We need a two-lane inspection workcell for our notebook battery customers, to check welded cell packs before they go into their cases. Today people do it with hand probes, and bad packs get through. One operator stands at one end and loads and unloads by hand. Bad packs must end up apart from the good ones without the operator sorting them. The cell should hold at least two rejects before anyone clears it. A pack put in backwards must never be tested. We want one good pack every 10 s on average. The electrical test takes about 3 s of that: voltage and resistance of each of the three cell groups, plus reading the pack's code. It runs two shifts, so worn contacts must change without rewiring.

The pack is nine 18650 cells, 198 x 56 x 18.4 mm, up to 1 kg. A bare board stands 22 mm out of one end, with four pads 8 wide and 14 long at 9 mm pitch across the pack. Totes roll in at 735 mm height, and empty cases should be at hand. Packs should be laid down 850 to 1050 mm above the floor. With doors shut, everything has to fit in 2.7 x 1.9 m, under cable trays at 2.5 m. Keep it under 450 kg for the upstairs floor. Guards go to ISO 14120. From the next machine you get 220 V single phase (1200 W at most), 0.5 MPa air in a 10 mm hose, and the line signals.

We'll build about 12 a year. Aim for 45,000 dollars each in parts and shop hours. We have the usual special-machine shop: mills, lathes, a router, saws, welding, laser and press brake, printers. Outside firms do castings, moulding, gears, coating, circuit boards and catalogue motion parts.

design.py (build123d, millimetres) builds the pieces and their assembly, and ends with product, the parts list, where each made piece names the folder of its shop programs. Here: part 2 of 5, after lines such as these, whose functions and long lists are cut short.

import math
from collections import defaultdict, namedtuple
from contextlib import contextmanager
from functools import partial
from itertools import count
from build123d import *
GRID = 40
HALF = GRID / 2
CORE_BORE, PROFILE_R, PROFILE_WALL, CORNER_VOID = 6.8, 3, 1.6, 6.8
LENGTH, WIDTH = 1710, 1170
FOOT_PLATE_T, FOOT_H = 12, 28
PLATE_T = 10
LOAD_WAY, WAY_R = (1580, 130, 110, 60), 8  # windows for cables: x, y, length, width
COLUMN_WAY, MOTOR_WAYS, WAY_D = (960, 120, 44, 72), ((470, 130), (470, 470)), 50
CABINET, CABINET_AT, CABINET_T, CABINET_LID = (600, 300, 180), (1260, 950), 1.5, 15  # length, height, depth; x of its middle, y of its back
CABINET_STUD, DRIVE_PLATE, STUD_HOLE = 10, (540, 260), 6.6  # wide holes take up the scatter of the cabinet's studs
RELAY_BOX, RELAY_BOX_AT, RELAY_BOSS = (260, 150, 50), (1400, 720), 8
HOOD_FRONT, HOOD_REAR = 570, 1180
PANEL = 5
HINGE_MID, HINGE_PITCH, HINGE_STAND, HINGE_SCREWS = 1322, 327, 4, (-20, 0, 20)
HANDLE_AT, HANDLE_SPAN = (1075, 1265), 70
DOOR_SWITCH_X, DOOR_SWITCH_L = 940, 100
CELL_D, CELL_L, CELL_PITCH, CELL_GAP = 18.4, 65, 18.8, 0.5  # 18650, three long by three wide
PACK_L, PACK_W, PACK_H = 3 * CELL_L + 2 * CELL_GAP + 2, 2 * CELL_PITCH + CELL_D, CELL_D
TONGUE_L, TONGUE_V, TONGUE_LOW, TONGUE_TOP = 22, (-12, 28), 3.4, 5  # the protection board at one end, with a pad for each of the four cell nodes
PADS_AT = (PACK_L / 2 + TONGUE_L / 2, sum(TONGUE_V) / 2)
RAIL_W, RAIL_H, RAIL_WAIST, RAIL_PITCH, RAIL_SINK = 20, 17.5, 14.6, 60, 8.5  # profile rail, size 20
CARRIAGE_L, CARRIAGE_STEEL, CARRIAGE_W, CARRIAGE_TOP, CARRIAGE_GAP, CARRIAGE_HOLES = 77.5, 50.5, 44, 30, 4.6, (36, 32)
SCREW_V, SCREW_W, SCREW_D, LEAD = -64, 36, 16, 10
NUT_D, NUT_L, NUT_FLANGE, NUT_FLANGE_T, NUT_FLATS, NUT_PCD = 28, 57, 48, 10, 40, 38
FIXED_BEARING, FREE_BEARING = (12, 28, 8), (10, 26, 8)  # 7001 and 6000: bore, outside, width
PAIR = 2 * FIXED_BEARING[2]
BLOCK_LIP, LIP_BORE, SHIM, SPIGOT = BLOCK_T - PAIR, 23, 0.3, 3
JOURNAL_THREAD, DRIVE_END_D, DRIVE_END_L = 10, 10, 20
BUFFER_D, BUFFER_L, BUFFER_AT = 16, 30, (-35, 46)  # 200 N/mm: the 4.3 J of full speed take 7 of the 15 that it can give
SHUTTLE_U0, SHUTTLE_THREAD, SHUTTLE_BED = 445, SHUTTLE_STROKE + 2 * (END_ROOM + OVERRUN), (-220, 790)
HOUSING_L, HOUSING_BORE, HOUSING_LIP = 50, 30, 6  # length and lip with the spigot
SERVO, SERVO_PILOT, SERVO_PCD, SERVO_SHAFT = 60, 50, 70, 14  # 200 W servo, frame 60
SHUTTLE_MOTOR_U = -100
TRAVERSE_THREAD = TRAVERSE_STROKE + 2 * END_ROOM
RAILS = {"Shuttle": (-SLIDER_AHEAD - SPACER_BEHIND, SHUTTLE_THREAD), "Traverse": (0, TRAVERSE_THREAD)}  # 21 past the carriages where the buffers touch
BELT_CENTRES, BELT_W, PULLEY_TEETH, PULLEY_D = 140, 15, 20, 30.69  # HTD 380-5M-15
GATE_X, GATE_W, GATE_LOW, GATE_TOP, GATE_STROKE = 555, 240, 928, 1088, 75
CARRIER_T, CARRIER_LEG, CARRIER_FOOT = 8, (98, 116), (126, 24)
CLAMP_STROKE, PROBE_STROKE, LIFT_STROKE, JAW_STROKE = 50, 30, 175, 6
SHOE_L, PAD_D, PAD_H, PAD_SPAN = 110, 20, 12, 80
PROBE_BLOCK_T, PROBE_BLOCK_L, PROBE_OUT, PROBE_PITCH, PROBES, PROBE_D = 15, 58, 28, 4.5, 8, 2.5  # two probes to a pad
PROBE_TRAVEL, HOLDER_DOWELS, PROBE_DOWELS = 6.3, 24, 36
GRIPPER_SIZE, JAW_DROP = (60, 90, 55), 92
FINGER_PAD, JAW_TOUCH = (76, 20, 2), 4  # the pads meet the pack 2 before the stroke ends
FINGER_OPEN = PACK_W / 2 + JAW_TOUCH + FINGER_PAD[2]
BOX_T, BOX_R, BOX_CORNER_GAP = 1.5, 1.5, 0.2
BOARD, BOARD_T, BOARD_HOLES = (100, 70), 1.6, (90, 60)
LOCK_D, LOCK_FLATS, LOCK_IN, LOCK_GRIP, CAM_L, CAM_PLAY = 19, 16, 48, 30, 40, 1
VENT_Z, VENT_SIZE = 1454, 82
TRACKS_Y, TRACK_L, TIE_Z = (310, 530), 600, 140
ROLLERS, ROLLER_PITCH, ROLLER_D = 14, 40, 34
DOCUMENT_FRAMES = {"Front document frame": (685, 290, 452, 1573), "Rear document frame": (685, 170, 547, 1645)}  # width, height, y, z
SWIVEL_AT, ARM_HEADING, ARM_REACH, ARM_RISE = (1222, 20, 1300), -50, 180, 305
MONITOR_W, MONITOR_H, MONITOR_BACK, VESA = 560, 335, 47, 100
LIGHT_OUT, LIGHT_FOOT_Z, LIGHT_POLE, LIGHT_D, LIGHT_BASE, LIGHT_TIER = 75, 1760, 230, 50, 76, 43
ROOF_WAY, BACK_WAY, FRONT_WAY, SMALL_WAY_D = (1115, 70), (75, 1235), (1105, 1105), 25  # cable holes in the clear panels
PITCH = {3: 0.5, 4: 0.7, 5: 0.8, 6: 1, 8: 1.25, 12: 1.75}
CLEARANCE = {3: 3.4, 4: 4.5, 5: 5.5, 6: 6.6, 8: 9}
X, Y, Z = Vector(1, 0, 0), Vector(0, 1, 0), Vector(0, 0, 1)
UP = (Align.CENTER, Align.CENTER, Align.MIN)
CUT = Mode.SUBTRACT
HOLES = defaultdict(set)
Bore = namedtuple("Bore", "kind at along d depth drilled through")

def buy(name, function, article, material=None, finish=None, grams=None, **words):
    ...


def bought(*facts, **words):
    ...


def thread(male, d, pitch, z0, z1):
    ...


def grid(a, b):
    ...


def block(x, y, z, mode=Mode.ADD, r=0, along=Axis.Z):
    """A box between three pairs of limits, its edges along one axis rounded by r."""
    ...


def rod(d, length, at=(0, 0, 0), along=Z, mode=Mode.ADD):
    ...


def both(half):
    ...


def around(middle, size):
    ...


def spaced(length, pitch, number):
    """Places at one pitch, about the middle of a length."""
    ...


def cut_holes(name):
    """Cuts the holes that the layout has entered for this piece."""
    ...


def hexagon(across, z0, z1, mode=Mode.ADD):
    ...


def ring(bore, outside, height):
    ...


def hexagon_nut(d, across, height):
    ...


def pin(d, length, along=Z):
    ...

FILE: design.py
@bought("shaft circlip DIN 471 10 x 1, groove 9.6 x 1.1", "spring steel", "blackened steel", 0.4, flexible=True)
def make_circlip():
    with BuildPart() as part:
        with BuildSketch():
            with Locations((0, 0.4)):
                Circle(6.3)
            with Locations((0, -5.5)):
                RectangleRounded(8.4, 5, 1)
            Circle(4.8, mode=CUT)
            Rectangle(2.4, 9, align=(Align.CENTER, Align.MAX), mode=CUT)
            with Locations((-2.7, -6.2), (2.7, -6.2)):
                Circle(0.75, mode=CUT)
        extrude(amount=1)
    return part.part


Foot = namedtuple("Foot", "d stud base height rim across hexagon ball load grams")
STAND_FOOT_H = 21
FEET = {"Foot": Foot(12, 50, 50, FOOT_H, 4, 17, 7, 16, 450, (71.7, 12.3)), "Stand foot": Foot(8, 40, 40, STAND_FOOT_H, 3.6, 10, 5, 12, 200, (25.3, 6.7))}


def foot_stud(foot):
    """The top of the hexagon is z = 0."""
    centre = 3 + foot.ball / 2 - foot.height
    with BuildPart() as part:
        rod(foot.d, foot.stud)
        chamfer(part.edges().sort_by(Axis.Z)[-1], 0.6 * PITCH[foot.d])
        hexagon(foot.across, -foot.hexagon, 0)
        rod(foot.ball * 0.58, -centre, along=-Z)
        with Locations((0, 0, centre)):
            Sphere(foot.ball / 2)
    return part.part


def foot_base(foot):
    ball, floor = foot.ball, -foot.height
    top = floor + 3 + ball * 0.74
    with BuildPart() as part:
        with BuildSketch(Plane.XZ):
            Polygon((0, floor), (foot.base / 2, floor), (foot.base / 2, floor + foot.rim), (ball * 0.85, top - ball * 0.2), (ball * 0.72, top), (0, top), align=None)
        revolve(axis=Axis.Z)
        fillet(part.edges().filter_by(GeomType.CIRCLE).group_by(SortBy.RADIUS)[-1].sort_by(Axis.Z)[-1], 0.4 * foot.rim)
        with Locations((0, 0, floor + 3 + ball / 2)):
            Sphere(ball / 2 + 0.1, mode=CUT)
    return part.part


for name, size in FEET.items():
    article = f"levelling foot M{size.d} x {size.stud}, base {size.base}, {size.load} kg"
    buy(f"{name} stud", partial(foot_stud, size), article, "zinc steel", "zinc steel", size.grams[0], threads=[thread(True, size.d, PITCH[size.d], 0, size.stud)])
    buy(f"{name} base", partial(foot_base, size), article, "PA6", "black plastic", size.grams[1])


# ---------------------------------------------------------------- bought pieces: frame fittings

ANGLE_WALL, GUSSET_WALL = 5, 10


@bought("die-cast corner bracket 40 x 40 x 28 for slot 8", "aluminium A380", "bright aluminium", 30)
def make_corner_bracket():
    with BuildPart() as part:
        with BuildSketch(Plane.XZ):
            Rectangle(GRID, GRID, align=Align.MIN)
            with Locations((GRID + 6, GRID + 6)):
                Circle(GRID - 1, mode=CUT)
        extrude(amount=14, both=True)
        block((ANGLE_WALL, GRID), both(11), (ANGLE_WALL, GRID), CUT)
        cut_holes("Corner bracket")
    return part.part


@bought("cast foot bracket for profile 40 x 80, 140 high", "aluminium A356", "#d3c6a8 paint", 420)
def make_column_foot():
    with BuildPart() as part:
        block((0, GUSSET_WALL), both(GRID), (0, 140), r=3, along=Axis.X)
        block((0, 70), both(GRID), (0, GUSSET_WALL), r=3)
        with BuildSketch(Plane.XZ):
            Polygon((0, 0), (66, 0), (66, GUSSET_WALL + 4), (GUSSET_WALL + 4, 132), (0, 132), align=None)
        extrude(amount=4, both=True)
        cut_holes("Column foot")
    return part.part


@bought("end cap for profile 40 x 40, with a barbed peg", "PA6", "#b9bdbd plastic", 7)
def make_end_cap():  # the peg is drawn without its barbs
    with BuildPart() as part:
        block(both(HALF), both(HALF), (0, 4), r=PROFILE_R)
        rod(CORE_BORE + 0.04, 10, along=-Z)
    return part.part


def hinge_leaf(name, height, width, fixed):
    """The pin is the z axis, and the leaves lie on the face at y = HINGE_STAND."""
    knuckles = [(-height / 2, -height / 6 - 0.2), (height / 6 + 0.2, height / 2)] if fixed else [both(height / 6)]
    hand = -1 if fixed else 1
    with BuildPart() as part:
        block(sorted((hand * 4.2, hand * width)), (HINGE_STAND - 2, HINGE_STAND), both(height / 2))
        for z in knuckles:
            block(sorted((0, hand * 5)), (HINGE_STAND - 2, HINGE_STAND), z)
            rod(7.6, z[1] - z[0], (0, 0, z[0]))
        Cylinder(2, height) if fixed else Cylinder(2.08, height, mode=CUT)
        cut_holes(name)
    return part.part


for name, high, wide, holes, grams in (("Door hinge", 60, 30, len(HINGE_SCREWS), 36), ("Box hinge", 40, 17, 2, 14)):
    for leaf in ("leaf", "flap"):
        buy(f"{name} {leaf}", partial(hinge_leaf, f"{name} {leaf}", high, wide, leaf == "leaf"), f"butt hinge {high} x {2 * wide} x 2, stainless, {holes} screws a leaf",
            "stainless steel", "polished stainless steel", grams)


@bought("bridge handle 90, two M5 inserts", "PA6", "black plastic", 35)
def make_door_handle():
    with BuildPart() as part:
        block(both(HANDLE_SPAN / 2 + 10), both(10), (-10, 30), r=8, along=Axis.Y)
        block(both(HANDLE_SPAN / 2 - 8), both(10), (-10, 20), CUT, r=5, along=Axis.Y)
        block(both(HANDLE_SPAN), both(10), (-10, 0), CUT)
        cut_holes("Door handle")
    return part.part


SWITCH_H, TARGET_T = 30, 7


@bought("coded safety door switch 24 V, two channels, with 30 N holding magnet", "PBT", "black plastic", 110)
def make_door_switch():
    with BuildPart() as part:
        block(both(DOOR_SWITCH_L / 2), (PANEL + TARGET_T - HALF, 18), (-SWITCH_H, 0), r=2)
        cut_holes("Door switch")
    return part.part


@bought("coded actuator with steel strike and two M4 inserts, for a safety door switch", "PBT", "#3a3c3e plastic", 30)
def make_switch_actuator():
    with BuildPart() as part:
        block(both(40), both(10), (0, TARGET_T), r=3)
        cut_holes("Switch actuator")
    return part.part


TRACK = f"roller track 40, {TRACK_L} long, black wheels {ROLLER_D} at {ROLLER_PITCH}"
ROLLER_Z = 26
ROLLERS_AT = spaced(TRACK_L, ROLLER_PITCH, ROLLERS)


@bought(TRACK, "galvanised steel", "#8f9a94 zinc steel", 560)
def make_roller_channel():
    with BuildPart() as part:
        block((0, TRACK_L), both(HALF), (0, 32))
        block((0, TRACK_L), both(HALF - 1), (2, 32), CUT)
        for x in ROLLERS_AT:
            rod(4, GRID + 2, (x, -HALF - 1, ROLLER_Z), Y)
        for x in ROLLERS_AT[1:]:  # spare holes for a closer pitch
            rod(5, GRID, (x - ROLLER_PITCH / 2, -HALF, ROLLER_Z), Y, CUT)
        cut_holes("Roller channel")
    return part.part


@bought(TRACK, "PP", "black plastic", 14)
def make_roller():
    with BuildPart() as part:
        Cylinder(ROLLER_D / 2, 34)
        chamfer(part.edges().filter_by(GeomType.CIRCLE), 2)
        Cylinder(2.05, 34, mode=CUT)
    return part.part


DUCT_WALL, DUCT_PITCH, DUCT_SLOT = 2, 22, 11
DUCTS = {  # length, width, height
    "Roof duct": (WIDTH, 40, 60), "Column duct": (925, 50, 80), "Bridge duct": (275, 40, 60), "Cross duct": (600, 50, 80),
    "Bottom duct": (640, 40, 60), "End duct": (960, 40, 60), "Box duct": (350, 40, 60), "Corner duct": (235, 40, 60)}
DUCT_WINDOWS = {"Box duct": (0, 3)}  # the harness enters where the ribs between these slots are broken out


def duct_slots(name):
    """Where the slots of a duct lie along it."""
    length = DUCTS[name][0]
    return spaced(length, DUCT_PITCH, int(length // DUCT_PITCH) - 1)


def duct_trough(name):
    length, width, height = DUCTS[name]
    half = width / 2 - 1.5
    with BuildPart() as part:
        block((0, length), both(half), (0, height - DUCT_WALL))
        block((0, length), both(half - DUCT_WALL), (DUCT_WALL, height), CUT)
        with Locations(*[(x, 0, 10) for x in duct_slots(name)]):
            Box(DUCT_SLOT, width, height - 22, align=UP, mode=CUT)
        if name in DUCT_WINDOWS:
            block([duct_slots(name)[i] for i in DUCT_WINDOWS[name]], (-width, 0), (10, height), CUT)
        cut_holes(name)
    return part.part


def duct_cover(name):
    length, width, height = DUCTS[name]
    with BuildPart() as part:
        block((0, length), both(width / 2), (height - 9, height), r=1, along=Axis.X)
        block((0, length), both(width / 2 - 1.5), (0, height - DUCT_WALL), CUT)
    return part.part


for name, (length, wide, high) in DUCTS.items():
    article = f"slotted wiring duct {wide} x {high} with clip-on cover, {length} long"
    buy(name, partial(duct_trough, name), article, "PVC", "#d2d4d2 plastic")
    buy(f"{name} cover", partial(duct_cover, name), article, "PVC", "#d2d4d2 plastic")


# ---------------------------------------------------------------- bought pieces: screw axes

GUIDE = "profile rail and carriages 20, standard, cut to length, 17.8 kN"


def rail_section(play=0):
    top, waist = RAIL_W / 2 + play, RAIL_WAIST / 2 + play
    side = [(top, 0), (top, 5 + play), (waist, 7.5 + play), (waist, 10.5 - play), (top, 13 - play), (top, RAIL_H + play)]
    return side + [(-y, z) for y, z in reversed(side)]


def guide_rail(name, length):
    with BuildPart() as part:
        with BuildSketch(Plane.YZ):
            Polygon(*rail_section(), align=None)
        extrude(amount=length, dir=X)
        cut_holes(name)
    return part.part


for name, (start, end) in RAILS.items():
    buy(f"{name} rail", partial(guide_rail, f"{name} rail", end - start), GUIDE, "bearing steel", "ground steel", round(2.21 * (end - start)))


@bought(GUIDE, "bearing steel", "ground steel", 300)
def make_carriage():
    with BuildPart() as part:
        block(both(CARRIAGE_STEEL / 2), both(CARRIAGE_W / 2), (CARRIAGE_GAP, CARRIAGE_TOP))
        block(both(CARRIAGE_L / 2), both(CARRIAGE_W / 2 - 1), (CARRIAGE_GAP, CARRIAGE_TOP - 1))  # end caps with their wipers
        with BuildSketch(Plane.YZ):
            Polygon(*rail_section(0.03), align=None)
        extrude(amount=CARRIAGE_L, both=True, mode=CUT)
        cut_holes("Carriage")
    return part.part


def ball_screw(length):
    end = PAIR + JOURNAL_THREAD
    free, width = FREE_BEARING[0], FREE_BEARING[2]
    with BuildPart() as part:
        rod(SCREW_D, length)
        rod(FIXED_BEARING[0], end, along=-Z)
        rod(DRIVE_END_D, end + DRIVE_END_L, along=-Z)
        block(both(5), (DRIVE_END_D / 2 - 0.5, 6), (-end - DRIVE_END_L, -end - 1), CUT)  # flat for the set screw
        rod(free, width, (0, 0, length))
        rod(9.6, 1.1, (0, 0, length + width))  # groove for DIN 471 10 x 1
        rod(free, 1.9, (0, 0, length + width + 1.1))
    return part.part


def ball_nut(name):
    """Its flange seats at z = 0."""
    with BuildPart() as part:
        with BuildSketch():
            Circle(NUT_FLANGE / 2)
            Rectangle(NUT_FLATS, NUT_FLANGE, mode=Mode.INTERSECT)
        extrude(amount=-NUT_FLANGE_T)
        rod(NUT_D - 0.02, NUT_L - NUT_FLANGE_T)
        Cylinder(SCREW_D / 2, 2 * NUT_L, mode=CUT)
        cut_holes(name)
    return part.part


for name, length in (("Shuttle", SHUTTLE_THREAD), ("Traverse", TRAVERSE_THREAD)):
    article = f"ball screw and nut {SCREW_D} x {LEAD}, thread {length:g} long, 10.8 kN"
    buy(f"{name} ball screw", partial(ball_screw, length), article, "bearing steel", "bright steel", round(1.5 * length + 40),
        threads=[thread(True, SCREW_D, LEAD, 0, length), thread(True, 12, 1, -PAIR - JOURNAL_THREAD, 2 - PAIR)])
    buy(f"{name} ball nut", partial(ball_nut, f"{name} ball nut"), article, "bearing steel", "grey steel", 240,
        threads=[thread(False, SCREW_D, LEAD, -NUT_FLANGE_T, NUT_L - NUT_FLANGE_T)])

ANGULAR = "angular contact ball bearing 7001, 12 x 28 x 8, sealed"
buy("Fixed bearing inner", partial(ring, FIXED_BEARING[0], 17.5, FIXED_BEARING[2]), ANGULAR, "bearing steel", "ground steel", 8)
buy("Free bearing inner", partial(ring, FREE_BEARING[0], 15.1, FREE_BEARING[2]), "BEARING 6000")
buy("Free bearing outer", partial(ring, 15.7, *FREE_BEARING[1:]), "BEARING 6000")


@bought(ANGULAR, "bearing steel", "ground steel", 13)
def make_fixed_bearing_outer():
    _, outside, width = FIXED_BEARING
    with BuildPart() as part:
        rod(outside, width)
        rod(17.6, width, mode=CUT)
        for z in (0, width - 0.5):
            rod(LIP_BORE, 0.5, (0, 0, z), mode=CUT)  # the seals lie back from the faces
    return part.part


def rubber_stud(d, height, screw, length):
    with BuildPart() as part:
        rod(d, height)
        fillet(part.edges().sort_by(Axis.Z)[-1], 1.5)
        rod(screw, length, along=-Z)
    return part.part


buy("Buffer", partial(rubber_stud, BUFFER_D, BUFFER_L, 5, 8), f"urethane stop buffer {BUFFER_D} x {BUFFER_L}, Shore A 90, 15 J, stud M5 x 8", "rubber", "#d9a441 rubber", 9,
    threads=[thread(True, 5, PITCH[5], 0, -8)])
buy("Clamp pad", partial(rubber_stud, PAD_D, PAD_H, 5, 8), f"urethane pad {PAD_D} x {PAD_H}, stud M5 x 8", "rubber", "#d9a441 rubber", 7,
    threads=[thread(True, 5, PITCH[5], 0, -8)])
COUPLING_D, COUPLING_L = 25, 30


@bought("preloaded elastomer jaw coupling 25 x 30, clamp hubs, bores 10 and 10, 5 N m", "aluminium 7075", "anodised aluminium", 32)
def make_coupling():
    with BuildPart() as part:
        rod(COUPLING_D - 1, COUPLING_L)
        for z in (0, COUPLING_L - 11):
            rod(COUPLING_D, 11, (0, 0, z))
            rod(6, 10, (8.5, 3, z + 5.5), Y, CUT)  # over the clamp screw
        rod(DRIVE_END_D, COUPLING_L, mode=CUT)
    return part.part


SHUTTLE_SERVO = "AC servo motor 200 W 220 V, 0.64 N m, 3000 rpm, 17-bit absolute encoder, with 1:1 right-angle head"
TRAVERSE_SERVO = "AC servo motor 200 W 220 V, 0.64 N m, 3000 rpm, 17-bit absolute encoder, frame 60"
ANGLE_HEAD_FACE = -PAIR - HOUSING_L - SHUTTLE_MOTOR_U
ADAPTER_END, SERVO_L, ENCODER_L, SERVO_FLANGE = 80, 100, 36, 8
PLUGS_AT = (SERVO_L - 20, SERVO_L + ENCODER_L / 2)  # power and encoder, from the flange


def servo_case(name, shaft=0):
    """The flange's face is z = 0, and the case lies along -z with its two plugs toward +x."""
    with BuildPart() as part:
        block(both(SERVO / 2), both(SERVO / 2), (-SERVO_FLANGE, 0), r=4)
        with BuildSketch():
            RegularPolygon(SERVO / 2 - 0.5, 8, major_radius=False, rotation=22.5)
        extrude(amount=-SERVO_L)
        rod(SERVO - 6, SERVO_L + ENCODER_L, along=-Z)
        fillet(part.edges().sort_by(Axis.Z)[0], 5)
        for z in PLUGS_AT:
            block((HALF, SERVO / 2 + 12), both(9), (-z - 10, -z + 10), r=2, along=Axis.X)
        if shaft:
            rod(SERVO_PILOT - 0.02, 3)
            rod(shaft + 0.06, 43, (0, 0, 3), -Z, CUT)
        cut_holes(name)
    return part.part


buy("Shuttle servo", partial(servo_case, "Shuttle servo"), SHUTTLE_SERVO, "aluminium", "black paint", 900)
buy("Traverse servo", partial(servo_case, "Traverse servo", SERVO_SHAFT), TRAVERSE_SERVO, "aluminium", "black paint", 900)
buy("Angle head shaft", partial(pin, DRIVE_END_D, ANGLE_HEAD_FACE + 18), SHUTTLE_SERVO, "steel", "ground steel", 32)


@bought(SHUTTLE_SERVO, "aluminium", "#a9a69c aluminium", 950)
def make_angle_head():
    """Its output points along z, and the motor goes on at -x."""
    with BuildPart() as part:
        block(both(SERVO / 2), both(SERVO / 2), (-SERVO / 2, ANGLE_HEAD_FACE), r=3)
        block((-ADAPTER_END, -SERVO / 2 - 8), both(SERVO / 2), both(SERVO / 2), r=10, along=Axis.X)
        rod(SERVO - 8, ADAPTER_END, along=-X)
        rod(HOUSING_BORE - 0.02, ANGLE_HEAD_FACE + 2)
        rod(DRIVE_END_D + 0.06, ANGLE_HEAD_FACE + 2, mode=CUT)
        cut_holes("Angle head")
    return part.part


@bought(TRAVERSE_SERVO, "steel", "ground steel", 84)
def make_servo_shaft():
    with BuildPart() as part:
        rod(SERVO_SHAFT, 70, (0, 0, -40))
        block(both(7), (SERVO_SHAFT / 2 - 0.5, 8), (6, 30), CUT)
    return part.part


PULLEY_HUB, PULLEY_HUB_L, PULLEY_FACE, PULLEY_FLANGE = 23, 8, 17, 1.5


def pulley(name, bore):
    with BuildPart() as part:
        rod(PULLEY_HUB, PULLEY_HUB_L)
        for z in (PULLEY_HUB_L, PULLEY_HUB_L + PULLEY_FLANGE + PULLEY_FACE):
            rod(36, PULLEY_FLANGE, (0, 0, z))
        with BuildSketch(Plane.XY.offset(PULLEY_HUB_L + PULLEY_FLANGE)):
            Circle(PULLEY_D / 2)
            with PolarLocations(PULLEY_D / 2 - 0.56, PULLEY_TEETH):
                Circle(1.6, mode=CUT)
        extrude(amount=PULLEY_FACE)
        rod(bore, 30, mode=CUT)
        cut_holes(name)
    return part.part


for name, bore_d in (("Screw pulley", DRIVE_END_D), ("Motor pulley", SERVO_SHAFT)):
    buy(name, partial(pulley, name, bore_d), f"timing pulley HTD 5M, {PULLEY_TEETH} teeth, {BELT_W} mm belt, bore {bore_d}", "aluminium", "aluminium", 42)


@bought("timing belt HTD 380-5M-15", "rubber", "black rubber", 22)
def make_belt():  # drawn without its teeth
    with BuildPart() as part:
        with BuildSketch():
            SlotCenterToCenter(BELT_CENTRES, PULLEY_D + 3.4)
            SlotCenterToCenter(BELT_CENTRES, PULLEY_D, mode=CUT)
        extrude(amount=BELT_W / 2, both=True)
    return part.part


def unit(name, x, y, height, r=2, ears=0, front=()):
    """A cased unit that stands on z = 0; ears: how far its mounting lugs reach along y; front: raised or sunk fields on its top."""
    with BuildPart() as part:
        block(both(x / 2), both(y / 2), (0, height), r=r)
        if ears:
            block(both(x / 2 - r), both(y / 2 + ears), (0, EAR_T))
        for x0, x1, y0, y1, proud in front:
            block((x0, x1), (y0, y1), (height, height + proud)) if proud > 0 else block((x0, x1), (y0, y1), (height + proud, height), CUT)
        cut_holes(name)
    return part.part


EAR_T, SENSOR, EYE, INSIDE_SENSOR = 3, 17, (32, 20, 12), (36, 38, 14)
LIMIT_X, LIMIT_SCREWS, LIMIT_PLAY = (-8, 38), (15, 29), 3


@bought("inductive proximity sensor 17 x 17 that looks sideways, 24 V PNP NC, 5 mm, with slotted holes", "PBT", "#e0a020 plastic", 25)
def make_limit_sensor():
    """Its face looks along -y, and it can be screwed down on either flank."""
    with BuildPart() as part:
        block(LIMIT_X, (0.5, SENSOR), both(SENSOR / 2), r=2)
        rod(10, 1, along=Y)
        with BuildSketch():
            with Locations(*[(x, SENSOR / 2 + 2) for x in LIMIT_SCREWS]):
                SlotCenterToCenter(2 * LIMIT_PLAY, CLEARANCE[3])
        extrude(amount=SENSOR, both=True, mode=CUT)
    return part.part


buy("Inside sensor", partial(unit, "Inside sensor", *INSIDE_SENSOR), "safety inductive sensor 24 V, two channels, 8 mm on aluminium", "PBT", "#e8c21a plastic", 45)
GATE_SWITCH, GATE_TARGET = (44, 26, 12), (26, CARRIER_T, 10)
buy("Gate switch", partial(unit, "Gate switch", *GATE_SWITCH), "coded safety switch 24 V, two channels, 12 mm", "PBT", "white plastic", 25)
buy("Gate actuator", partial(unit, "Gate actuator", *GATE_TARGET, 1), "coded actuator for a safety switch", "PBT", "white plastic", 4)
buy("Tie mount", partial(unit, "Tie mount", 20, 20, 4, front=[(-9, -5, -4, 4, 5), (5, 9, -4, 4, 5)]), "self-adhesive cable tie mount 20 x 20", "PA6", "white plastic", 1.5)
buy("Nest sensor", partial(unit, "Nest sensor", *EYE), "laser photoelectric sensor 24 V PNP, background suppression, 1 mm spot, 100 mm", "PBT", "black plastic", 20)


# ---------------------------------------------------------------- bought pieces: air

Guided = namedtuple("Guided", "bore stroke length width thick span tool holes")  # tool: the holes in its plate; holes: those across its body
BORE_16, BORE_20 = (64, 30, 46, (54, 16), 24), (83, 36, 54, (70, 18), 28)
CYLINDERS = {"Gate": Guided(16, GATE_STROKE, 33 + GATE_STROKE, *BORE_16), "Probe": Guided(16, PROBE_STROKE, 33 + PROBE_STROKE, *BORE_16),
             "Clamp": Guided(20, CLAMP_STROKE, 37 + CLAMP_STROKE, *BORE_20), "Lift": Guided(20, LIFT_STROKE, 37 + LIFT_STROKE, *BORE_20)}
ROD_PLATE_T, BODY_BACK, PORT_IN, REED, REED_L, REED_X = 10, 16, 12, 4, 22, 4.5


def rods_of(size):
    """Place and diameter of the two guide rods and the piston rod."""
    return [(-size.span / 2, size.bore / 2 + 2), (0, size.bore / 2), (size.span / 2, size.bore / 2 + 2)]


def cylinder_body(name):
    """The tool face is z = 0 when the rods are in, and they run out along +z; the body is screwed down on its -y side."""
    size = CYLINDERS[name]
    z = (-BODY_BACK - size.length, -BODY_BACK)
    with BuildPart() as part:
        block(both(size.width / 2), both(size.thick / 2), z, r=2)
        for x in both(REED_X):
            block((x - REED / 2, x + REED / 2), (size.thick / 2 - REED, size.thick / 2), z, CUT)
        for x in both(size.span / 2):
            block((x - 2, x + 2), (size.thick / 2 - 2, size.thick / 2), z, CUT)
        for x, d in rods_of(size):
            rod(d + 0.06, size.length - 2, (x, 0, -BODY_BACK), -Z, CUT)
        cut_holes(f"{name} cylinder")
    return part.part


def cylinder_rods(name):
    size = CYLINDERS[name]
    with BuildPart() as part:
        block(both(size.width / 2 - 1), both(size.thick / 2 - 3), (-ROD_PLATE_T, 0), r=2)
        for x, d in rods_of(size):
            rod(d, BODY_BACK + size.length - 2, (x, 0, 0), -Z)
        cut_holes(f"{name} rods")
    return part.part


for name, size in CYLINDERS.items():
    article = f"guided air cylinder, bore {size.bore}, stroke {size.stroke}, double-acting, magnet piston, nitrile seals, M5 ports"
    buy(f"{name} cylinder", partial(cylinder_body, name), article, "aluminium", "#a4a7a6 anodised aluminium", round(size.width * size.thick * size.length / 560))
    buy(f"{name} rods", partial(cylinder_rods, name), article, "steel", "hard chrome", round(size.bore * (5 + size.length / 11)))

buy("Reed switch", partial(unit, "Reed switch", REED, REED_L, REED, 0), "reed switch 24 V for a 4 mm groove, with clamp screw", "PBT", "black plastic", 3)
ELBOW_AXIS, ELBOW_REACH = 10, 18


@bought("meter-out flow control elbow M5, 4 mm tube, 10 bar", "PBT", "#dfe0e4 plastic", 8, threads=[thread(True, 5, PITCH[5], 0, -4)])
def make_flow_elbow():
    with BuildPart() as part:
        rod(5, 4, along=-Z)
        hexagon(8, 0, 4)
        rod(10, 12, (0, 0, 4))
        rod(6, 23)
        rod(9, ELBOW_REACH, (0, 0, ELBOW_AXIS), X)
        rod(4, 10, (ELBOW_REACH, 0, ELBOW_AXIS), -X, CUT)
    return part.part


GRIPPER = "parallel gripper, two air cylinders of bore 16 synchronised by rack and pinion, stroke 6 a jaw, hardened guides for 30 N m, magnet piston, M5 ports"
JAW_T, JAW_W, JAW_SLIDE, GRIPPER_REEDS = 12, 30, (-38, 44), {"in": (12, -10), "out": (-12, -22)}  # the switches' y and z


@bought(GRIPPER, "aluminium", "#34363a anodised aluminium", 620)
def make_gripper_body():
    x, y, z = GRIPPER_SIZE
    with BuildPart() as part:
        block(both(x / 2), both(y / 2), (-z, -z + 24), r=2)
        block(both(x / 2), both(y / 2 - 8), (-z, 0), r=4)
        block(both(8.03), both(y / 2), (-z, 6 - z), CUT)
        block(both(12.03), both(y / 2), (5.97 - z, 14.03 - z), CUT)
        for _, level in GRIPPER_REEDS.values():
            block((-x / 2, REED - x / 2), both(y / 2), (level - REED / 2, level + REED / 2), CUT)
        cut_holes("Gripper body")
    return part.part


@bought(GRIPPER, "steel", "blackened steel", 175)
def make_gripper_jaw():
    """Its slide runs the whole length of the guide, beside the other jaw's."""
    z = GRIPPER_SIZE[2]
    y = (FINGER_OPEN - JAW_T, FINGER_OPEN)
    with BuildPart() as part:
        block(both(JAW_W / 2), y, (-JAW_DROP, -z - 1))
        block((0.5, 8), y, (-z - 1, 7 - z))
        block((0.5, 8), JAW_SLIDE, (-z, 7 - z))
        block((0.5, 12), JAW_SLIDE, (6 - z, 14 - z))
        cut_holes("Gripper jaw")
    return part.part


buy("Finger pad", partial(unit, "Finger pad", *FINGER_PAD, 0), "self-adhesive nitrile grip pad 76 x 20 x 2", "rubber", "black rubber", 4)
PROBE = f"spring test probe, travel {PROBE_TRAVEL}, 2 N, 5 A, gold-plated, in a {PROBE_D} socket with press ring and collar"
PROBE_TAIL, PROBE_NOSE, PISTON = 8, 27, (18, 24)
FUSE_PLUG = (52, 14, 12)
buy("Probe plug", partial(unit, "Probe plug", *FUSE_PLUG, 1), "keyed 8-way plug and socket with a 3 A fuse in each way", "PA6", "#2c7a3c plastic", 18)


@bought(PROBE, "brass", "gold", 0.9)
def make_probe_socket():
    with BuildPart() as part:
        rod(PROBE_D, PROBE_TAIL + PROBE_NOSE, (0, 0, -PROBE_TAIL))
        rod(3.2, 1, (0, 0, PROBE_BLOCK_T))
        rod(1.9, PISTON[1] - PISTON[0] + PROBE_TRAVEL, (0, 0, PISTON[0] - PROBE_TRAVEL), mode=CUT)
        rod(1.36, PROBE_NOSE - PISTON[1], (0, 0, PISTON[1]), mode=CUT)
    return part.part

@bought(PROBE, "brass", "gold", 0.3)
def make_probe_plunger():
    with BuildPart() as part:
        rod(1.84, PISTON[1] - PISTON[0], (0, 0, PISTON[0]))
        rod(1.3, PROBE_BLOCK_T + PROBE_OUT - PISTON[1], (0, 0, PISTON[1]))
    return part.part


AIR_SET = "air preparation set G1/4: filter, regulator with gauge and pressure switch, lockable shut-off and 24 V soft-start and dump valve"
AIR_AT, AIR_BACK = (280, 48, 395), 32
REGULATOR_X, SHUT_OFF_X = 95, 165


@bought(AIR_SET, "aluminium", "#d9d8cc paint", 1100)
def make_air_set():
    with BuildPart() as part:
        rod(30, SHUT_OFF_X + 95, (-50, 0, 0), X)
        for x, half in ((0, 32), (REGULATOR_X, 26), (SHUT_OFF_X, 24)):
            block((x - half, x + half), (-half, AIR_BACK), (-26, 26), r=6)
        rod(56, 10, (0, 0, 26))
        rod(58, 22, (0, 0, -26), -Z)
        rod(46, 46, (REGULATOR_X, 0, 26))  # the regulator's bonnet, its knob below
        rod(50, 36, (REGULATOR_X, 0, -26), -Z)
        rod(44, 76, (REGULATOR_X, 0, -26), -Z)
        rod(26, 70, (SHUT_OFF_X, 0, -26), -Z)  # silencer
        for x, along in ((-50, X), (SHUT_OFF_X + 45, -X)):
            rod(10, 15, (x, 0, 0), along, CUT)
        cut_holes("Air set")
    return part.part


@bought(AIR_SET, "PC", "clear", 70)
def make_filter_bowl():
    with BuildPart() as part:
        rod(52, 100, along=-Z)
        fillet(part.edges().sort_by(Axis.Z)[0], 12)
        rod(46, 90, along=-Z, mode=CUT)
        rod(16, 100, along=-Z, mode=CUT)
    return part.part


@bought(AIR_SET, "POM", "#1c1c28 plastic", 30)
def make_filter_element():
    with BuildPart() as part:
        rod(28, 60, along=-Z)
        rod(16, 100, along=-Z)
        rod(20, 28, (0, 0, -100), -Z)
    return part.part


@bought(AIR_SET, "steel", "white paint", 70)
def make_gauge():
    with BuildPart() as part:
        rod(14, 14)
        rod(44, 20, (0, 0, 14))
        rod(38, 2, (0, 0, 32), mode=CUT)
        block(both(0.6), (-4, 15), (32, 33))
    return part.part


@bought(AIR_SET, "POM", "#c0281e plastic", 25)
def make_shut_off_knob():
    with BuildPart() as part:
        rod(44, 22)
        block(both(28), both(9), (22, 48), r=5)
    return part.part


VALVES, VALVE_PITCH, MANIFOLD_AT = 8, 16, (675, 362)


@bought("manifold of eight 5/3 exhaust-centre valves 24 V 0.5 W with pilot checks, 4 mm ports, three separately fed coil groups, closing regulators on the gates' stations", "aluminium", "#e4e3da plastic", 1150)
def make_valve_manifold():
    with BuildPart() as part:
        block(both(50), both(78), (0, 34), r=2)
        for i in range(VALVES):
            y = (i + 0.5 - VALVES / 2) * VALVE_PITCH
            block((-46, 50), (y - 7.5, y + 7.5), (34, 68), r=1.5, along=Axis.Y)
            block((-58, -46), (y - 5, y + 5), (42, 60))  # coil plug
            for z in (10, 24):
                rod(9, 8, (50, y, z), X)
        rod(16, 14, (0, -78, 17), -Y)
        cut_holes("Valve manifold")
    return part.part


# ---------------------------------------------------------------- bought pieces: electrics

DRIVE_SIZE, CONTACTOR_SIZE, READER_SIZE, HUB_SIZE = (50, 150, 130), (90, 90, 80), (36, 55, 40), (34, 130, 22)
COMPUTER_AT, COMPUTER_SIZE, INSTRUMENT_AT, INSTRUMENT_SIZE = (1230, 190), (400, 330, 180), (1538, 190), (175, 170, 260)
HUB_PORTS = [(x, 14 * i) for i in range(-4, 5) for x in both(8)]
buy("Sensor hub", partial(unit, "Sensor hub", *HUB_SIZE, ears=16, front=[(x - 4, x + 4, y - 4, y + 4, -3) for x, y in HUB_PORTS]),
    "passive sensor distribution box, 18 M8 sockets, 24 V 4 A", "PBT", "#33363a plastic", 130)
buy("Servo drive", partial(unit, "Servo drive", *DRIVE_SIZE, ears=12, front=[(-20, -6, -65, 30, 12), (4, 20, -60, -30, 10), (4, 20, -15, 35, 10), (-18, 18, 48, 66, -1)]),
    "servo drive 200 W, 220 V single phase, 1.6 A, 5 A peak, safe torque off, dynamic brake, two limit inputs, finger-safe plugs", "PC-ABS", "#2b2e33 plastic", 800)
buy("Contactor", partial(unit, "Contactor", *CONTACTOR_SIZE, ears=12, front=[(-40, -4, -22, 22, 10), (4, 40, -22, 22, 10)]),
    "two safety contactors in series, 220 V 18 A, coils 24 V, with 10 A breaker, finger-safe", "PA6", "#d5d6d2 plastic", 650)
MAIN_SWITCH, EARTH_BAR = (90, 130, 62), (12, 90, 14)
EARTH_WAYS, EARTH_PITCH, DRIVE_EARTH = 12, 7, 40  # a drive's earth terminal is on its heat sink, so far from the plate
buy("Main switch", partial(unit, "Main switch", *MAIN_SWITCH, 6, ears=12, front=[(-7, 7, -28, 28, 14)]),
    "enclosed lockable main switch 220 V with 16 A 30 mA residual-current breaker and three cable glands", "ABS", "#d8c22a plastic", 520)
buy("Earth bar", partial(unit, "Earth bar", *EARTH_BAR, 1, ears=12), f"earth terminal bar, {EARTH_WAYS} ways", "brass", "brass", 110)
READER, LENS_NECK = "fixed 2D code reader with a turnable 45 degree lens head, 3 W over Ethernet", (12, 6)
buy("Code reader", partial(unit, "Code reader", *READER_SIZE, ears=26), READER, "aluminium", "#3b3a32 paint", 120)
buy("Computer", partial(unit, "Computer", *COMPUTER_SIZE, 5, front=[(-170, -20, -110, 110, -1.5)]), "industrial computer 220 V 200 W, with two PoE ports to IEEE 802.3af", "steel", "black paint", 7000)
buy("Instrument", partial(unit, "Instrument", *INSTRUMENT_SIZE, 6, front=[(-84, 84, 30, 33, -2), (-16, 16, 10, 50, 5), (-70, -58, 12, 48, 4), (58, 70, 12, 48, 4)]),
    "two-channel battery voltage and resistance meter, four-wire, with 24 V scanner outputs, 220 V 30 W", "aluminium", "#a8a59c aluminium", 2800)
buy("Load resistor", partial(unit, "Load resistor", 40, 110, 24, ears=12), "aluminium-clad load resistor 4 ohm 100 W", "aluminium", "#b89a4a anodised aluminium", 190)
SUPPLY_AT, SUPPLY_SIZE = (918, 94), (305, 112, 80)


@bought(READER, "aluminium", "#3b3a32 paint", 20, threads=[thread(True, LENS_NECK[0], PITCH[LENS_NECK[0]], 0, LENS_NECK[1])])
def make_reader_lens():
    """It hangs under the reader and looks down toward +x."""
    with BuildPart() as part:
        block(both(11), both(11), (-22, 0), r=3, along=Axis.Y)
        rod(16, 22, (0, 0, -12), X - Z)
        rod(*LENS_NECK)
    return part.part


CABINET_ARTICLE = "sheet aluminium enclosure {} x {} x {}, IP54, with four plate studs and a screwed lid".format(*CABINET)
RELAY_BOX_ARTICLE = "sheet aluminium screening box {} x {} x {}, with board bosses and a screwed lid".format(*RELAY_BOX)
CASE_POST, RELAY_LID, RELAY_BOARDS_X = 14, 6, both(56)
ENTRIES = {"Top entry": (420, 24), "Side entry": (110, 44), "Select entry": (210, 16), "Measuring entry": (210, 16)}  # windows in the two cases
TOP_ENTRY, SIDE_ENTRY, RELAY_ENTRY_Z = (30, 122), (-112, 95), RELAY_BOSS + 10  # x and z, y and z, z in their case
DRIVE_PLATE_STUDS = grid(DRIVE_PLATE[0] - 24, DRIVE_PLATE[1] - 24)


def case_posts(size):
    return grid(size[0] - CASE_POST, size[1] - CASE_POST)


def sheet_case(name, size, lid, bosses, boss, windows):
    """Open toward +z, with a post for the lid's screw in each corner."""
    x, y, z = size
    with BuildPart() as part:
        block(both(x / 2), both(y / 2), (0, z - lid), r=3)
        block(both(x / 2 - CABINET_T), both(y / 2 - CABINET_T), (CABINET_T, z), CUT, r=3 - CABINET_T)
        for a, b in case_posts(size):
            rod(CASE_POST - 2, 16, (a, b, z - lid), -Z)
        for a, b in bosses:
            rod(*boss, (a, b, CABINET_T))
        for limits in windows:
            block(*limits, CUT)
        cut_holes(name)
    return part.part


def case_lid(name, size, lid):
    x, y, _ = size
    with BuildPart() as part:
        block(both(x / 2), both(y / 2), (0, lid), r=3)
        block(both(x / 2 - CABINET_T), both(y / 2 - CABINET_T), (0, lid - CABINET_T), CUT, r=3 - CABINET_T)
        for a, b in case_posts(size):
            rod(CASE_POST - 2, lid, (a, b, 0))
        cut_holes(name)
    return part.part


def cable_entry(name):
    """Buttoned into a window of a wall from z = 0 up; each cable has a hole of its own, which grips it."""
    length, width = ENTRIES[name]
    with BuildPart() as part:
        block(both(length / 2), both(width / 2), (0, CABINET_T))
        for z in (-2, CABINET_T):
            block(both(length / 2 + 1), both(width / 2 + 1), (z, z + 2), r=1)
        cut_holes(name)
    return part.part


buy("Drive cabinet", partial(sheet_case, "Drive cabinet", CABINET, CABINET_LID, DRIVE_PLATE_STUDS, (12, CABINET_STUD), [
    (around(TOP_ENTRY[0], ENTRIES["Top entry"][0]), around(CABINET[1] / 2, 10), around(TOP_ENTRY[1], ENTRIES["Top entry"][1])),
    (around(CABINET[0] / 2, 10), around(SIDE_ENTRY[0], ENTRIES["Side entry"][1]), around(SIDE_ENTRY[1], ENTRIES["Side entry"][0]))]),
    CABINET_ARTICLE, "aluminium", "#c9cbc8 paint", 1950)  # its 0.68 m2 shed the drives' 55 W at 15 K
buy("Drive cabinet lid", partial(case_lid, "Drive cabinet lid", CABINET, CABINET_LID), CABINET_ARTICLE, "aluminium", "#c9cbc8 paint", 850)
buy("Relay box", partial(sheet_case, "Relay box", RELAY_BOX, RELAY_LID, [(x + a, b) for x in RELAY_BOARDS_X for a, b in grid(*BOARD_HOLES)], (7, RELAY_BOSS), [
    (both(ENTRIES["Select entry"][0] / 2), around(y, 10), around(RELAY_ENTRY_Z, ENTRIES["Select entry"][1])) for y in both(RELAY_BOX[1] / 2)]),
    RELAY_BOX_ARTICLE, "aluminium", "aluminium", 300)
buy("Relay box lid", partial(case_lid, "Relay box lid", RELAY_BOX, RELAY_LID), RELAY_BOX_ARTICLE, "aluminium", "aluminium", 175)
for name, (length, wide) in ENTRIES.items():
    buy(name, partial(cable_entry, name), f"rubber membrane cable entry for a window of {length} x {wide}, IP54", "rubber", "black rubber")


@bought("enclosed power supply 220 V to 24 V 10 A, fused, with terminal cover", "aluminium", "#c9cbc8 aluminium", 1500)
def make_power_supply():
    x, y, z = SUPPLY_SIZE
    with BuildPart() as part:
        block(both(x / 2), both(y / 2), (0, z), r=2)
        block((-x / 2 + 70, x / 2 - 50), (-y / 2, 1.5 - y / 2), (3, z - 3), CUT)  # perforated side
        with Locations(*[(i * 14, 0, z) for i in range(-7, 8)]):
            Box(6, y - 30, 3, mode=CUT)
        block((x / 2, x / 2 + 14), both(y / 2 - 10), (12, 60))
        cut_holes("Power supply")
    return part.part


OUTLET, OUTLETS_AT, OUTLET_PITCH = "surface socket outlet 220 V 16 A, earthed, with lid and two M4 inserts", (1130, 69), 98
OUTLETS, OUTLET_W = 4, 88
PLUG_PINS, PLUG_PIN_D = 19, 4.8
buy("Outlet box", partial(unit, "Outlet box", OUTLET_W, 82, 34, 8), OUTLET, "ABS", "#7f8fa8 plastic", 110)


@bought(OUTLET, "ABS", "#dfe1e2 plastic", 35)
def make_outlet_lid():
    with BuildPart() as part:
        block(both(45), both(42), (0, 10), r=9)
        fillet(part.edges().group_by(Axis.Z)[-1], 3)
        for x in both(PLUG_PINS / 2):
            rod(PLUG_PIN_D, 10, (x, 0, 0), mode=CUT)
    return part.part


@bought("moulded angle plug 220 V 16 A, CEE 7/4, on its white cord", "PVC", "white plastic", 35)
def make_angle_plug():
    with BuildPart() as part:
        rod(37, 16)
        fillet(part.edges().sort_by(Axis.Z)[-1], 5)
        rod(11, 28, (0, 0, 7), X)
        for x in both(PLUG_PINS / 2):
            rod(PLUG_PIN_D, 9, (x, 0, 0), -Z)
    return part.part


def fan(name, size, depth, louvres=False):
    with BuildPart() as part:
        block(both(size / 2), both(size / 2), (0, depth), r=5)
        if louvres:
            with Locations(*[(0, i * 9, depth / 2) for i in range(-3, 4)]):
                Box(size - 26, 4, depth, mode=CUT)
        else:
            rod(size - 6, depth, mode=CUT)
            rod(size * 0.4, depth)
            with Locations((0, 0, depth / 2)), PolarLocations(size / 4, 7):
                Box(size / 2 - 3, 2, depth - 8, rotation=(35, 0, 0))
        cut_holes(name)
    return part.part


FAN, FAN_DEEP, FAN_HOLES, VENT_DEEP = 80, 25, 71.5, 12
buy("Load fan", partial(fan, "Load fan", FAN, FAN_DEEP), "axial fan 80 x 80 x 25 with finger guard, 24 V 2 W", "PBT", "#4a4a44 plastic", 90)
buy("Box vent", partial(fan, "Box vent", VENT_SIZE, VENT_DEEP, True), "louvred vent with filter mat 82 x 82, four M4 inserts", "ABS", "black plastic", 40)
DIN_L, DIN_W, DIN_H = 400, 35, 7.5


@bought(f"top-hat rail 35 x 7.5, {DIN_L} long", "steel", "zinc steel", 135)
def make_mounting_rail():
    with BuildPart() as part:
        block(both(DIN_L / 2), both(13.5), (0, DIN_H))
        block(both(DIN_L / 2), both(DIN_W / 2), (DIN_H - 1, DIN_H))
        block(both(DIN_L / 2), both(12.5), (1, DIN_H), CUT)
        cut_holes("Mounting rail")
    return part.part


def module(width, height, depth):
    """Clips over the lips of a top-hat rail, EN 60715, whose top is z = 0."""
    with BuildPart() as part:
        block(both(width / 2), both(height / 2), (-4, depth - 16))
        block(both(width / 2), both(height / 2 - 14), (0, depth))
        block(both(width / 2), both(DIN_W / 2), (-1, 0), CUT)
        block(both(width / 2), both(DIN_W / 2 - 2), (-4, 0), CUT)
    return part.part


MODULES = {  # place on the rail, sizes, article, finish, grams
    "Controller": (95, (180, 90, 75), "programmable controller 24 V, 32 inputs, 32 outputs, three pulse axes, rail clip", "#3d4146 plastic", 700),
    "Safety relay": (-42, (90, 100, 95), "configurable safety relay 24 V, 28 inputs, eight two-channel outputs of 2 A, two-hand type IIIC, manual reset, rail clip", "#e8c21a plastic", 480),
    "Terminal strip": (-144, (110, 56, 42), "fused terminal strip, 20 ways, 24 V 10 A, rail clip", "#8f9498 plastic", 220)}
for name, (_, size, article, colour, grams) in MODULES.items():
    buy(name, partial(module, *size), article, "PA6", colour, grams)


def operator(kind):
    """Its collar seats on the panel at z = 0."""
    with BuildPart() as part:
        rod(22, 16, along=-Z)
        if kind == "Start button":  # it lies 22 deep in a shroud, out of reach of a hip, a forearm or an elbow
            rod(48, 35)
            rod(43, 33, (0, 0, 2), mode=CUT)
        rod(29.5, 11)
        rod(22, 20 if kind == "Stop button" else 13)
        if kind == "Stop button":
            rod(40, 19, (0, 0, 20))
            fillet(part.edges().sort_by(Axis.Z)[-1], 8)
    return part.part


def contact_block():
    with BuildPart() as part:
        rod(29, 16, along=-Z)
        block(both(10), both(19), (-44, -16))
        rod(22, 16, along=-Z, mode=CUT)
    return part.part


for name, article, colour in (("Stop button", "mushroom operator for emergency stop, 22.3 hole, latching, with 2 NC contact block 24 V", "red plastic"),
                              ("Start button", "shrouded push-button operator, 22.3 hole, momentary, with 1 NO and 1 NC contact block 24 V", "green plastic"),
                              ("Reset button", "flush push-button operator, 22.3 hole, momentary, with 1 NO contact block 24 V", "blue plastic")):
    buy(name, partial(operator, name), article, "PA6", colour, 28, threads=[thread(True, 22, 1.5, -16, -0.5)])
    buy(f"{name} contacts", contact_block, article, "PA6", "grey plastic", 32, threads=[thread(False, 22, 1.5, -16, 0)])

LOCK = f"key lock for a sheet door, barrel {LOCK_D} x {LOCK_GRIP} with flats {LOCK_FLATS}, cam {CAM_L} screwed on a square"
buy("Lock nut", partial(hexagon_nut, LOCK_D, 22, 3), LOCK, "zinc steel", "zinc steel", 3, threads=[thread(False, LOCK_D, 1, 0, 3)])


@bought(LOCK, "zinc", "chrome", 28, threads=[thread(True, LOCK_D, 1, 0, 0.2 - LOCK_GRIP)])
def make_lock_barrel():
    with BuildPart() as part:
        rod(LOCK_D, LOCK_GRIP - 0.2, along=-Z)
        block(both(LOCK_D), both(LOCK_FLATS / 2), (-LOCK_GRIP, 0), Mode.INTERSECT)
        rod(23, 2.5)
        rod(13.1, 2 * LOCK_GRIP, (0, 0, -LOCK_GRIP), mode=CUT)
        rod(16.1, 2.5, mode=CUT)
    return part.part


@bought(LOCK, "zinc", "chrome", 24)
def make_lock_plug():
    with BuildPart() as part:
        rod(16, 2.5)
        rod(13, LOCK_GRIP, along=-Z)
        block(both(4), both(4), (-LOCK_GRIP - 2, -LOCK_GRIP))
        block(both(3.75), both(1), (-12, 2.5), CUT)  # keyway
        cut_holes("Lock plug")
    return part.part


@bought(LOCK, "zinc steel", "zinc steel", 8)
def make_lock_cam():
    with BuildPart() as part:
        block((-9, CAM_L), both(8), (-2, 0), r=4)
        block(both(4), both(4), (-2, 0), CUT)
    return part.part


GROMMETS = {"Box grommet": (WAY_D, BOX_T), "Plate grommet": (WAY_D, PLATE_T), "Hood grommet": (SMALL_WAY_D, PANEL),  # hole, wall
            "Monitor grommet": (WAY_D, PANEL)}  # the video plug, 38 over its corners, goes through this one's bore
BLIND_PLUG_D = 10


@bought(f"blind plug for a {BLIND_PLUG_D} mm hole in {BOX_T} mm sheet", "rubber", "black rubber", 0.6)
def make_blind_plug():
    with BuildPart() as part:
        rod(BLIND_PLUG_D, BOX_T)
        for z in (-1.5, BOX_T):
            rod(BLIND_PLUG_D + 2, 1.5, (0, 0, z))
    return part.part


TRIMS = {"Load way trim": LOAD_WAY, "Column way trim": COLUMN_WAY}


def grommet(d, t):
    with BuildPart() as part:
        rod(d, t)
        for z in (-1.5, t):
            rod(d + 2, 1.5, (0, 0, z))
        rod(d - 6, t + 3, (0, 0, -1.5), mode=CUT)
    return part.part


def edge_trim(length, width):
    with BuildPart() as part:
        block(both(length / 2), both(width / 2), (0, PLATE_T), r=WAY_R)
        for z in (-1.5, PLATE_T):
            block(both(length / 2 + 1), both(width / 2 + 1), (z, z + 1.5), r=WAY_R + 1)
        block(both(length / 2 - 1.5), both(width / 2 - 1.5), (-1.5, PLATE_T + 1.5), CUT, r=WAY_R - 1.5)
    return part.part


for name, (hole_d, wall_t) in GROMMETS.items():
    buy(name, partial(grommet, hole_d, wall_t), f"rubber grommet for a {hole_d} mm hole, {hole_d} x {hole_d - 6}, {wall_t} mm panel", "rubber", "black rubber")
for name, (_, _, length, wide) in TRIMS.items():
    buy(name, partial(edge_trim, length, wide), f"rubber edge trim for {PLATE_T} mm plate, round a window of {length} x {wide}", "rubber", "black rubber")


LIGHT = "stack light 50 mm, LED 24 V 3 W, red, amber and green, on a pole with wall bracket"
LIGHT_BRACKET_T = 3


@bought(LIGHT, "aluminium", "aluminium", 190)
def make_light_pole():
    """The bracket lies on the face y = -LIGHT_OUT."""
    with BuildPart() as part:
        block(both(18), (-LIGHT_OUT, LIGHT_BRACKET_T - LIGHT_OUT), (-70, 0))
        block(both(18), (-LIGHT_OUT, 18), (-LIGHT_BRACKET_T, 0))
        hexagon(26, 0, 8)
        rod(18, LIGHT_POLE)
        rod(13, LIGHT_POLE + LIGHT_BRACKET_T, (0, 0, -LIGHT_BRACKET_T), mode=CUT)
        cut_holes("Light pole")
    return part.part


@bought(LIGHT, "ABS", "white plastic", 90)
def make_light_base():
    with BuildPart() as part:
        with BuildSketch(Plane.XZ):
            Polygon((0, 0), (13, 0), (13, 14), (LIGHT_D / 2, 26), (LIGHT_D / 2, LIGHT_BASE), (0, LIGHT_BASE), align=None)
        revolve(axis=Axis.Z)
    return part.part


def light_tier():
    with BuildPart() as part:
        rod(LIGHT_D - 2, LIGHT_TIER)
        for z in range(1, LIGHT_TIER - 6, 7):
            rod(LIGHT_D, 6, (0, 0, z))
    return part.part


TIERS = {"Green tier": "#2fe05a plastic", "Amber tier": "#e07a10 plastic", "Red tier": "#c8201c plastic"}
for name, colour in TIERS.items():
    buy(name, light_tier, LIGHT, "PC", colour, 45)


@bought(LIGHT, "ABS", "white plastic", 10)
def make_light_cap():
    with BuildPart() as part:
        rod(LIGHT_D, 7)
        fillet(part.edges().sort_by(Axis.Z)[-1], 4)
    return part.part


# ---------------------------------------------------------------- bought pieces: at the operator's hand

ARM = "monitor arm with friction swivel and tilt, VESA 100, 8 kg"
ARM_PLATE_T, KNUCKLE, TILT_X, VESA_T = 6, 30, 18, 6
SWIVEL_OUT = SWIVEL_AT[0] - HOOD_REAR - PANEL
ARM_TOP = ARM_RISE - KNUCKLE


@bought(ARM, "aluminium", "#b4bac2 paint", 380)
def make_arm_base():
    with BuildPart() as part:
        block((-SWIVEL_OUT, ARM_PLATE_T - SWIVEL_OUT), both(HALF), both(75), r=6, along=Axis.X)
        block((-SWIVEL_OUT, 0), both(HALF), (-44, 0))
        rod(58, 44, along=-Z)
        rod(20, 30)
        cut_holes("Arm base")
    return part.part


def arm_beam(width, under, over):
    """Lofts the arm's slanted beam, from under to over its middle line."""
    with BuildPart() as part:
        for x, z, swell in ((14, 40, 0.8), (ARM_REACH / 2, ARM_TOP / 2 + 12, 0.95), (ARM_REACH - 16, ARM_TOP - 20, 1.15)):
            with BuildSketch(Plane.XY.offset(z)):
                with Locations((x - (over + under) / 2 * swell, 0)):
                    RectangleRounded((over - under) * swell, width, 2.5)
        loft()
    return part.part


@bought(ARM, "aluminium", "black paint", 1100)
def make_arm():
    with BuildPart() as part:
        rod(54, 46)
        add(arm_beam(46, -34, 24))
        with Locations((ARM_REACH - 14, 0, ARM_TOP - 50)):
            Box(74, 50, 50, align=UP)
        rod(20.06, 30, mode=CUT)
    return part.part


@bought(ARM, "ABS", "#a9adb2 plastic", 60)
def make_arm_cover():
    with BuildPart() as part:
        add(arm_beam(40, 16, 34))
        add(make_arm(), mode=CUT)
    return part.part


@bought(ARM, "aluminium", "#c3c4c6 paint", 260)
def make_arm_knuckle():
    with BuildPart() as part:
        block((-28, KNUCKLE), both(28), both(KNUCKLE), r=10, along=Axis.Y)
        block((2, KNUCKLE), both(12.05), both(KNUCKLE), CUT)
        rod(10, 56, (TILT_X, -28, 0), Y)
    return part.part


@bought(ARM, "steel", "#2a2a2e paint", 280)
def make_arm_head():
    with BuildPart() as part:
        with BuildSketch(Plane.YZ.offset(MONITOR_BACK)):
            Circle(30)
            for turn in (45, -45):
                SlotCenterToCenter(VESA * math.sqrt(2), 22, rotation=turn)
        extrude(amount=-VESA_T)
        rod(28, 24, (TILT_X, -12, 0), Y)
        block((TILT_X, MONITOR_BACK), both(12), both(12))
        rod(10.06, 24, (TILT_X, -12, 0), Y, CUT)
        cut_holes("Arm head")
    return part.part


MONITOR = "monitor 24 inch, 220 V 25 W, VESA 100 with M4 inserts, with its video lead"
PORT_BAY, SPARE_SOCKETS = ((-195, -70), (-140, -100)), ((-92, 36), (-163, 10), (-178, 10))  # x and width


@bought(MONITOR, "ABS", "#17171b plastic", 3600)
def make_monitor():
    """The VESA face is z = 0, and the screen looks along +z."""
    with BuildPart() as part:
        for z, w, h, r in ((0, 400, 200, 20), (16, 430, 224, 28)):
            with BuildSketch(Plane.XY.offset(z)):
                RectangleRounded(w, h, r)
        loft()
        for z, w, h, r in ((16, MONITOR_W - 50, MONITOR_H - 40, 24), (30, MONITOR_W, MONITOR_H, 10)):
            with BuildSketch(Plane.XY.offset(z)):
                RectangleRounded(w, h, r)
        loft()
        block(both(MONITOR_W / 2), both(MONITOR_H / 2), (30, 46), r=10)
        block(both(MONITOR_W / 2 - 15), both(MONITOR_H / 2 - 17), (44, 46), CUT)
        block((-52, 44), (76, 92), (0, 10), CUT, r=7)  # grip
        block(*PORT_BAY, (0, 20), CUT)
        for x, wide in SPARE_SOCKETS:
            block(around(x, wide), (PORT_BAY[1][1] - 7, PORT_BAY[1][1]), (5, 15), r=2, along=Axis.Y)
        cut_holes("Monitor")
    return part.part


buy("Video plug", partial(unit, "Video plug", 34, 36, 16, 3), MONITOR, "PVC", "#2a2fb0 plastic", 25)
KEYBOARD, KEYBOARD_AT, KEY_PITCH = (370, 135, 10), (1495, 780), 20


@bought("wireless keyboard with touch pad", "ABS", "#1b1b1d plastic", 420)
def make_keyboard():
    w, h, t = KEYBOARD
    with BuildPart() as part:
        block(both(w / 2), both(h / 2), (0, t), r=12)
        with Locations((-44, 0, t)):
            with GridLocations(KEY_PITCH, KEY_PITCH, 13, 6):
                Box(KEY_PITCH - 4, KEY_PITCH - 4, 3, align=UP)
        block((98, 174), (-52, 28), (t - 1, t), CUT, r=4)
        with BuildSketch(Plane.XY.offset(t)):  # the seam between the key deck and the rim
            RectangleRounded(w - 5, h - 5, 10)
            RectangleRounded(w - 7, h - 7, 9, mode=CUT)
        extrude(amount=-1, mode=CUT)
    return part.part


BIN_AT, BIN_W, BIN_SIDE = (45, 95), 155, ((0, 0), (205, 0), (205, 135), (320, 135), (308, 175), (230, 218), (0, 218))


@bought("parts bin with a front lip, 320 x 155 x 218", "PP", "#e0a512 plastic", 520)
def make_bin():
    with BuildPart() as part:
        with BuildSketch(Plane.XZ) as side:
            Polygon(*BIN_SIDE, align=None)
            fillet([v for v in side.vertices() if v.X > 300], 10)
        extrude(amount=BIN_W, dir=Y)
        with BuildSketch(Plane.XZ.offset(-3)):
            Polygon((3, 3), (202, 3), (202, 138), (330, 138), (330, 230), (3, 230), align=None)
        extrude(amount=BIN_W - 6, dir=Y, mode=CUT)
    return part.part


def document_frame(name, w, h, border):
    with BuildPart() as part:
        block(both(w / 2), both(h / 2), (0, FRAME_T), r=4)
        block(both(w / 2 - border), both(h / 2 - border), (0, FRAME_T), CUT)
        cut_holes(name)
    return part.part


FRAME_T, TICKET, TICKET_AT = 2, (70, 157, 10), (80, 1294)  # the ticket holder's width, height and border; its y and z
for name, (wide, high, *_) in DOCUMENT_FRAMES.items():
    buy(name, partial(document_frame, name, wide, high, 16), f"self-adhesive document frame {wide} x {high}", "PVC", "#2446c8 plastic", 70)
buy("Ticket holder", partial(document_frame, "Ticket holder", *TICKET), "screw-on ticket holder {} x {}".format(*TICKET), "acrylic", "clear", 8)
buy("Work sheet", partial(unit, "Work sheet", 297, 210, 0.4, 0), "laminated work sheet A4", "card", "white plastic", 20)
buy("Record sheet", partial(unit, "Record sheet", 620, 125, 0.4, 0), "laminated record sheet 620 x 125", "card", "#dcdce6 plastic", 24)
buy("Name card", partial(unit, "Name card", 98, 78, 0.8, 3), "self-adhesive name card pocket 98 x 78", "PVC", "#f0e8ea plastic", 7)


@bought("welded pack of nine 18650 cells in three groups, with protection board and thermistor, 11.1 V", "steel", "#6f8fb0 plastic", 430, prop=True)
def make_cell_pack():
    """Strips join each three cells; two leads run between the cells, from end strip to end strip."""
    axis, end, step = CELL_D / 2, PACK_L / 2, CELL_L + CELL_GAP
    with BuildPart() as part:
        with GridLocations(step, CELL_PITCH, 3, 3), Locations(Pos(0, 0, axis) * Rot(0, 90, 0)):
            Cylinder(CELL_D / 2, CELL_L)
        for x in ((-end, 1 - end), around(-step / 2, CELL_GAP), around(step / 2, CELL_GAP), (end - 1, end)):
            block(x, both(CELL_PITCH + 4), (TONGUE_LOW, axis + 4))
        for y in both(CELL_PITCH / 2):
            block((1 - end, end - 1), around(y, 3), (axis - 3, axis + 5))
        block((end, end + TONGUE_L), TONGUE_V, (TONGUE_LOW, TONGUE_TOP - 0.2))
        with Locations((*PADS_AT, TONGUE_TOP - 0.2)), GridLocations(0, 2 * PROBE_PITCH, 1, PROBES // 2):
            Box(14, 2 * PROBE_PITCH - 1, 0.2, align=UP)
    return part.part


CASE, CASE_LEAN = (190, 140, 14), 60


@bought("empty moulded case for a flat notebook battery", "ABS", "#1d1e22 plastic", 45, prop=True)
def make_pack_case():
    x, y, z = CASE
    with BuildPart() as part:
        block(both(x / 2), both(y / 2), (0, z), r=3)
        for lane in (-1, 0, 1):
            block(both(x / 2 - 2), (lane * 46 - 22, lane * 46 + 22), (1.5, z), CUT)
    return part.part


# ---------------------------------------------------------------- layout: placing and fastening

Copy = namedtuple("Copy", "name piece plane")
PLACES, BODIES = defaultdict(list), defaultdict(list, frame=[])
JOINS, JOINTS, STOPS, COUPLES, DRIVES, TOOLS, ORDER = [], [], [], [], [], [], []
PORTS = {}  # where cables end: name: (body, point, direction out of the part)
WALLS = {}  # the rubber entries that cables pass
now = {"plane": Plane.XY, "body": "frame", "steps": ORDER}


def point(at):
    return now["plane"].from_local_coords(Vector(at))


def way(along):
    return point(along) - now["plane"].origin


def xyz(vector):
    return [round(value, 4) + 0.0 for value in vector]


def plane_at(at, z, x):
    return Plane(point(at), way(x if x is not None else Y if abs(z.X) > 0.9 else X), way(z))


@contextmanager
def setting(**changes):
    before = dict(now)
    now.update(changes)
    yield
    now.update(before)


def local(at, z=Z, x=None):
    """Places and directions within are given in this frame."""
    return setting(plane=plane_at(at, z, x))


@contextmanager
def aside(name, toward, travel, last=None):
    """What is put within is built on the bench, and then comes in as one; last: a further move into its place, given outward."""
    steps = []
    with setting(steps=steps):
        yield
    ORDER.append({"group": name, "steps": steps})
    if last is None:
        step([Copy("@" + name, None, None)], toward, travel)
    else:
        now["steps"].append({"put": ["@" + name], "path": [xyz(way(last)), xyz(way(toward * travel))]})


def place(piece, at=(0, 0, 0), z=Z, x=None, body=None):
    PLACES[piece].append(plane_at(at, z, x))
    copy = Copy(f"{piece}-{len(PLACES[piece])}", piece, PLACES[piece][-1])
    BODIES[body or now["body"]].append(copy.name)
    return copy


def step(copies, toward=Z, travel=30, **words):
    first = not any("put" in done for done in now["steps"])
    now["steps"].append({"put": [copy.name for copy in copies], **({} if first else {"from": xyz(way(toward)), "travel": travel}), **words})


def put(piece, at=(0, 0, 0), z=Z, x=None, toward=None, travel=30, body=None):
    copy = place(piece, at, z, x, body)
    step([copy], z if toward is None else toward, travel)
    return copy


def join(a, b, how):
    JOINS.append([a.name, b.name, how])


def port(name, at, out, body=None):
    PORTS[name] = (body or now["body"], point(at), way(out))


def joint(name, kind, on, at, axis, limits=None, **words):
    JOINTS.append({"name": name, "type": kind, "on": on, "moves": name, "at": xyz(point(at)), "axis": xyz(way(axis)),
                   **({"range": list(limits)} if limits else {}), **words})


def bore(copy, kind, at, along, d, depth, drilled=0, through=False):
    start = copy.plane.to_local_coords(point(at))
    along = copy.plane.to_local_coords(point(at) + way(along)) - start
    if through and sum(along) > 0:  # one entry, from whichever side the screw comes
        start, along = start + along * depth, -along
    HOLES[copy.piece].add(Bore(kind, tuple(xyz(start)), tuple(xyz(along)), d, round(depth, 3), drilled, through))
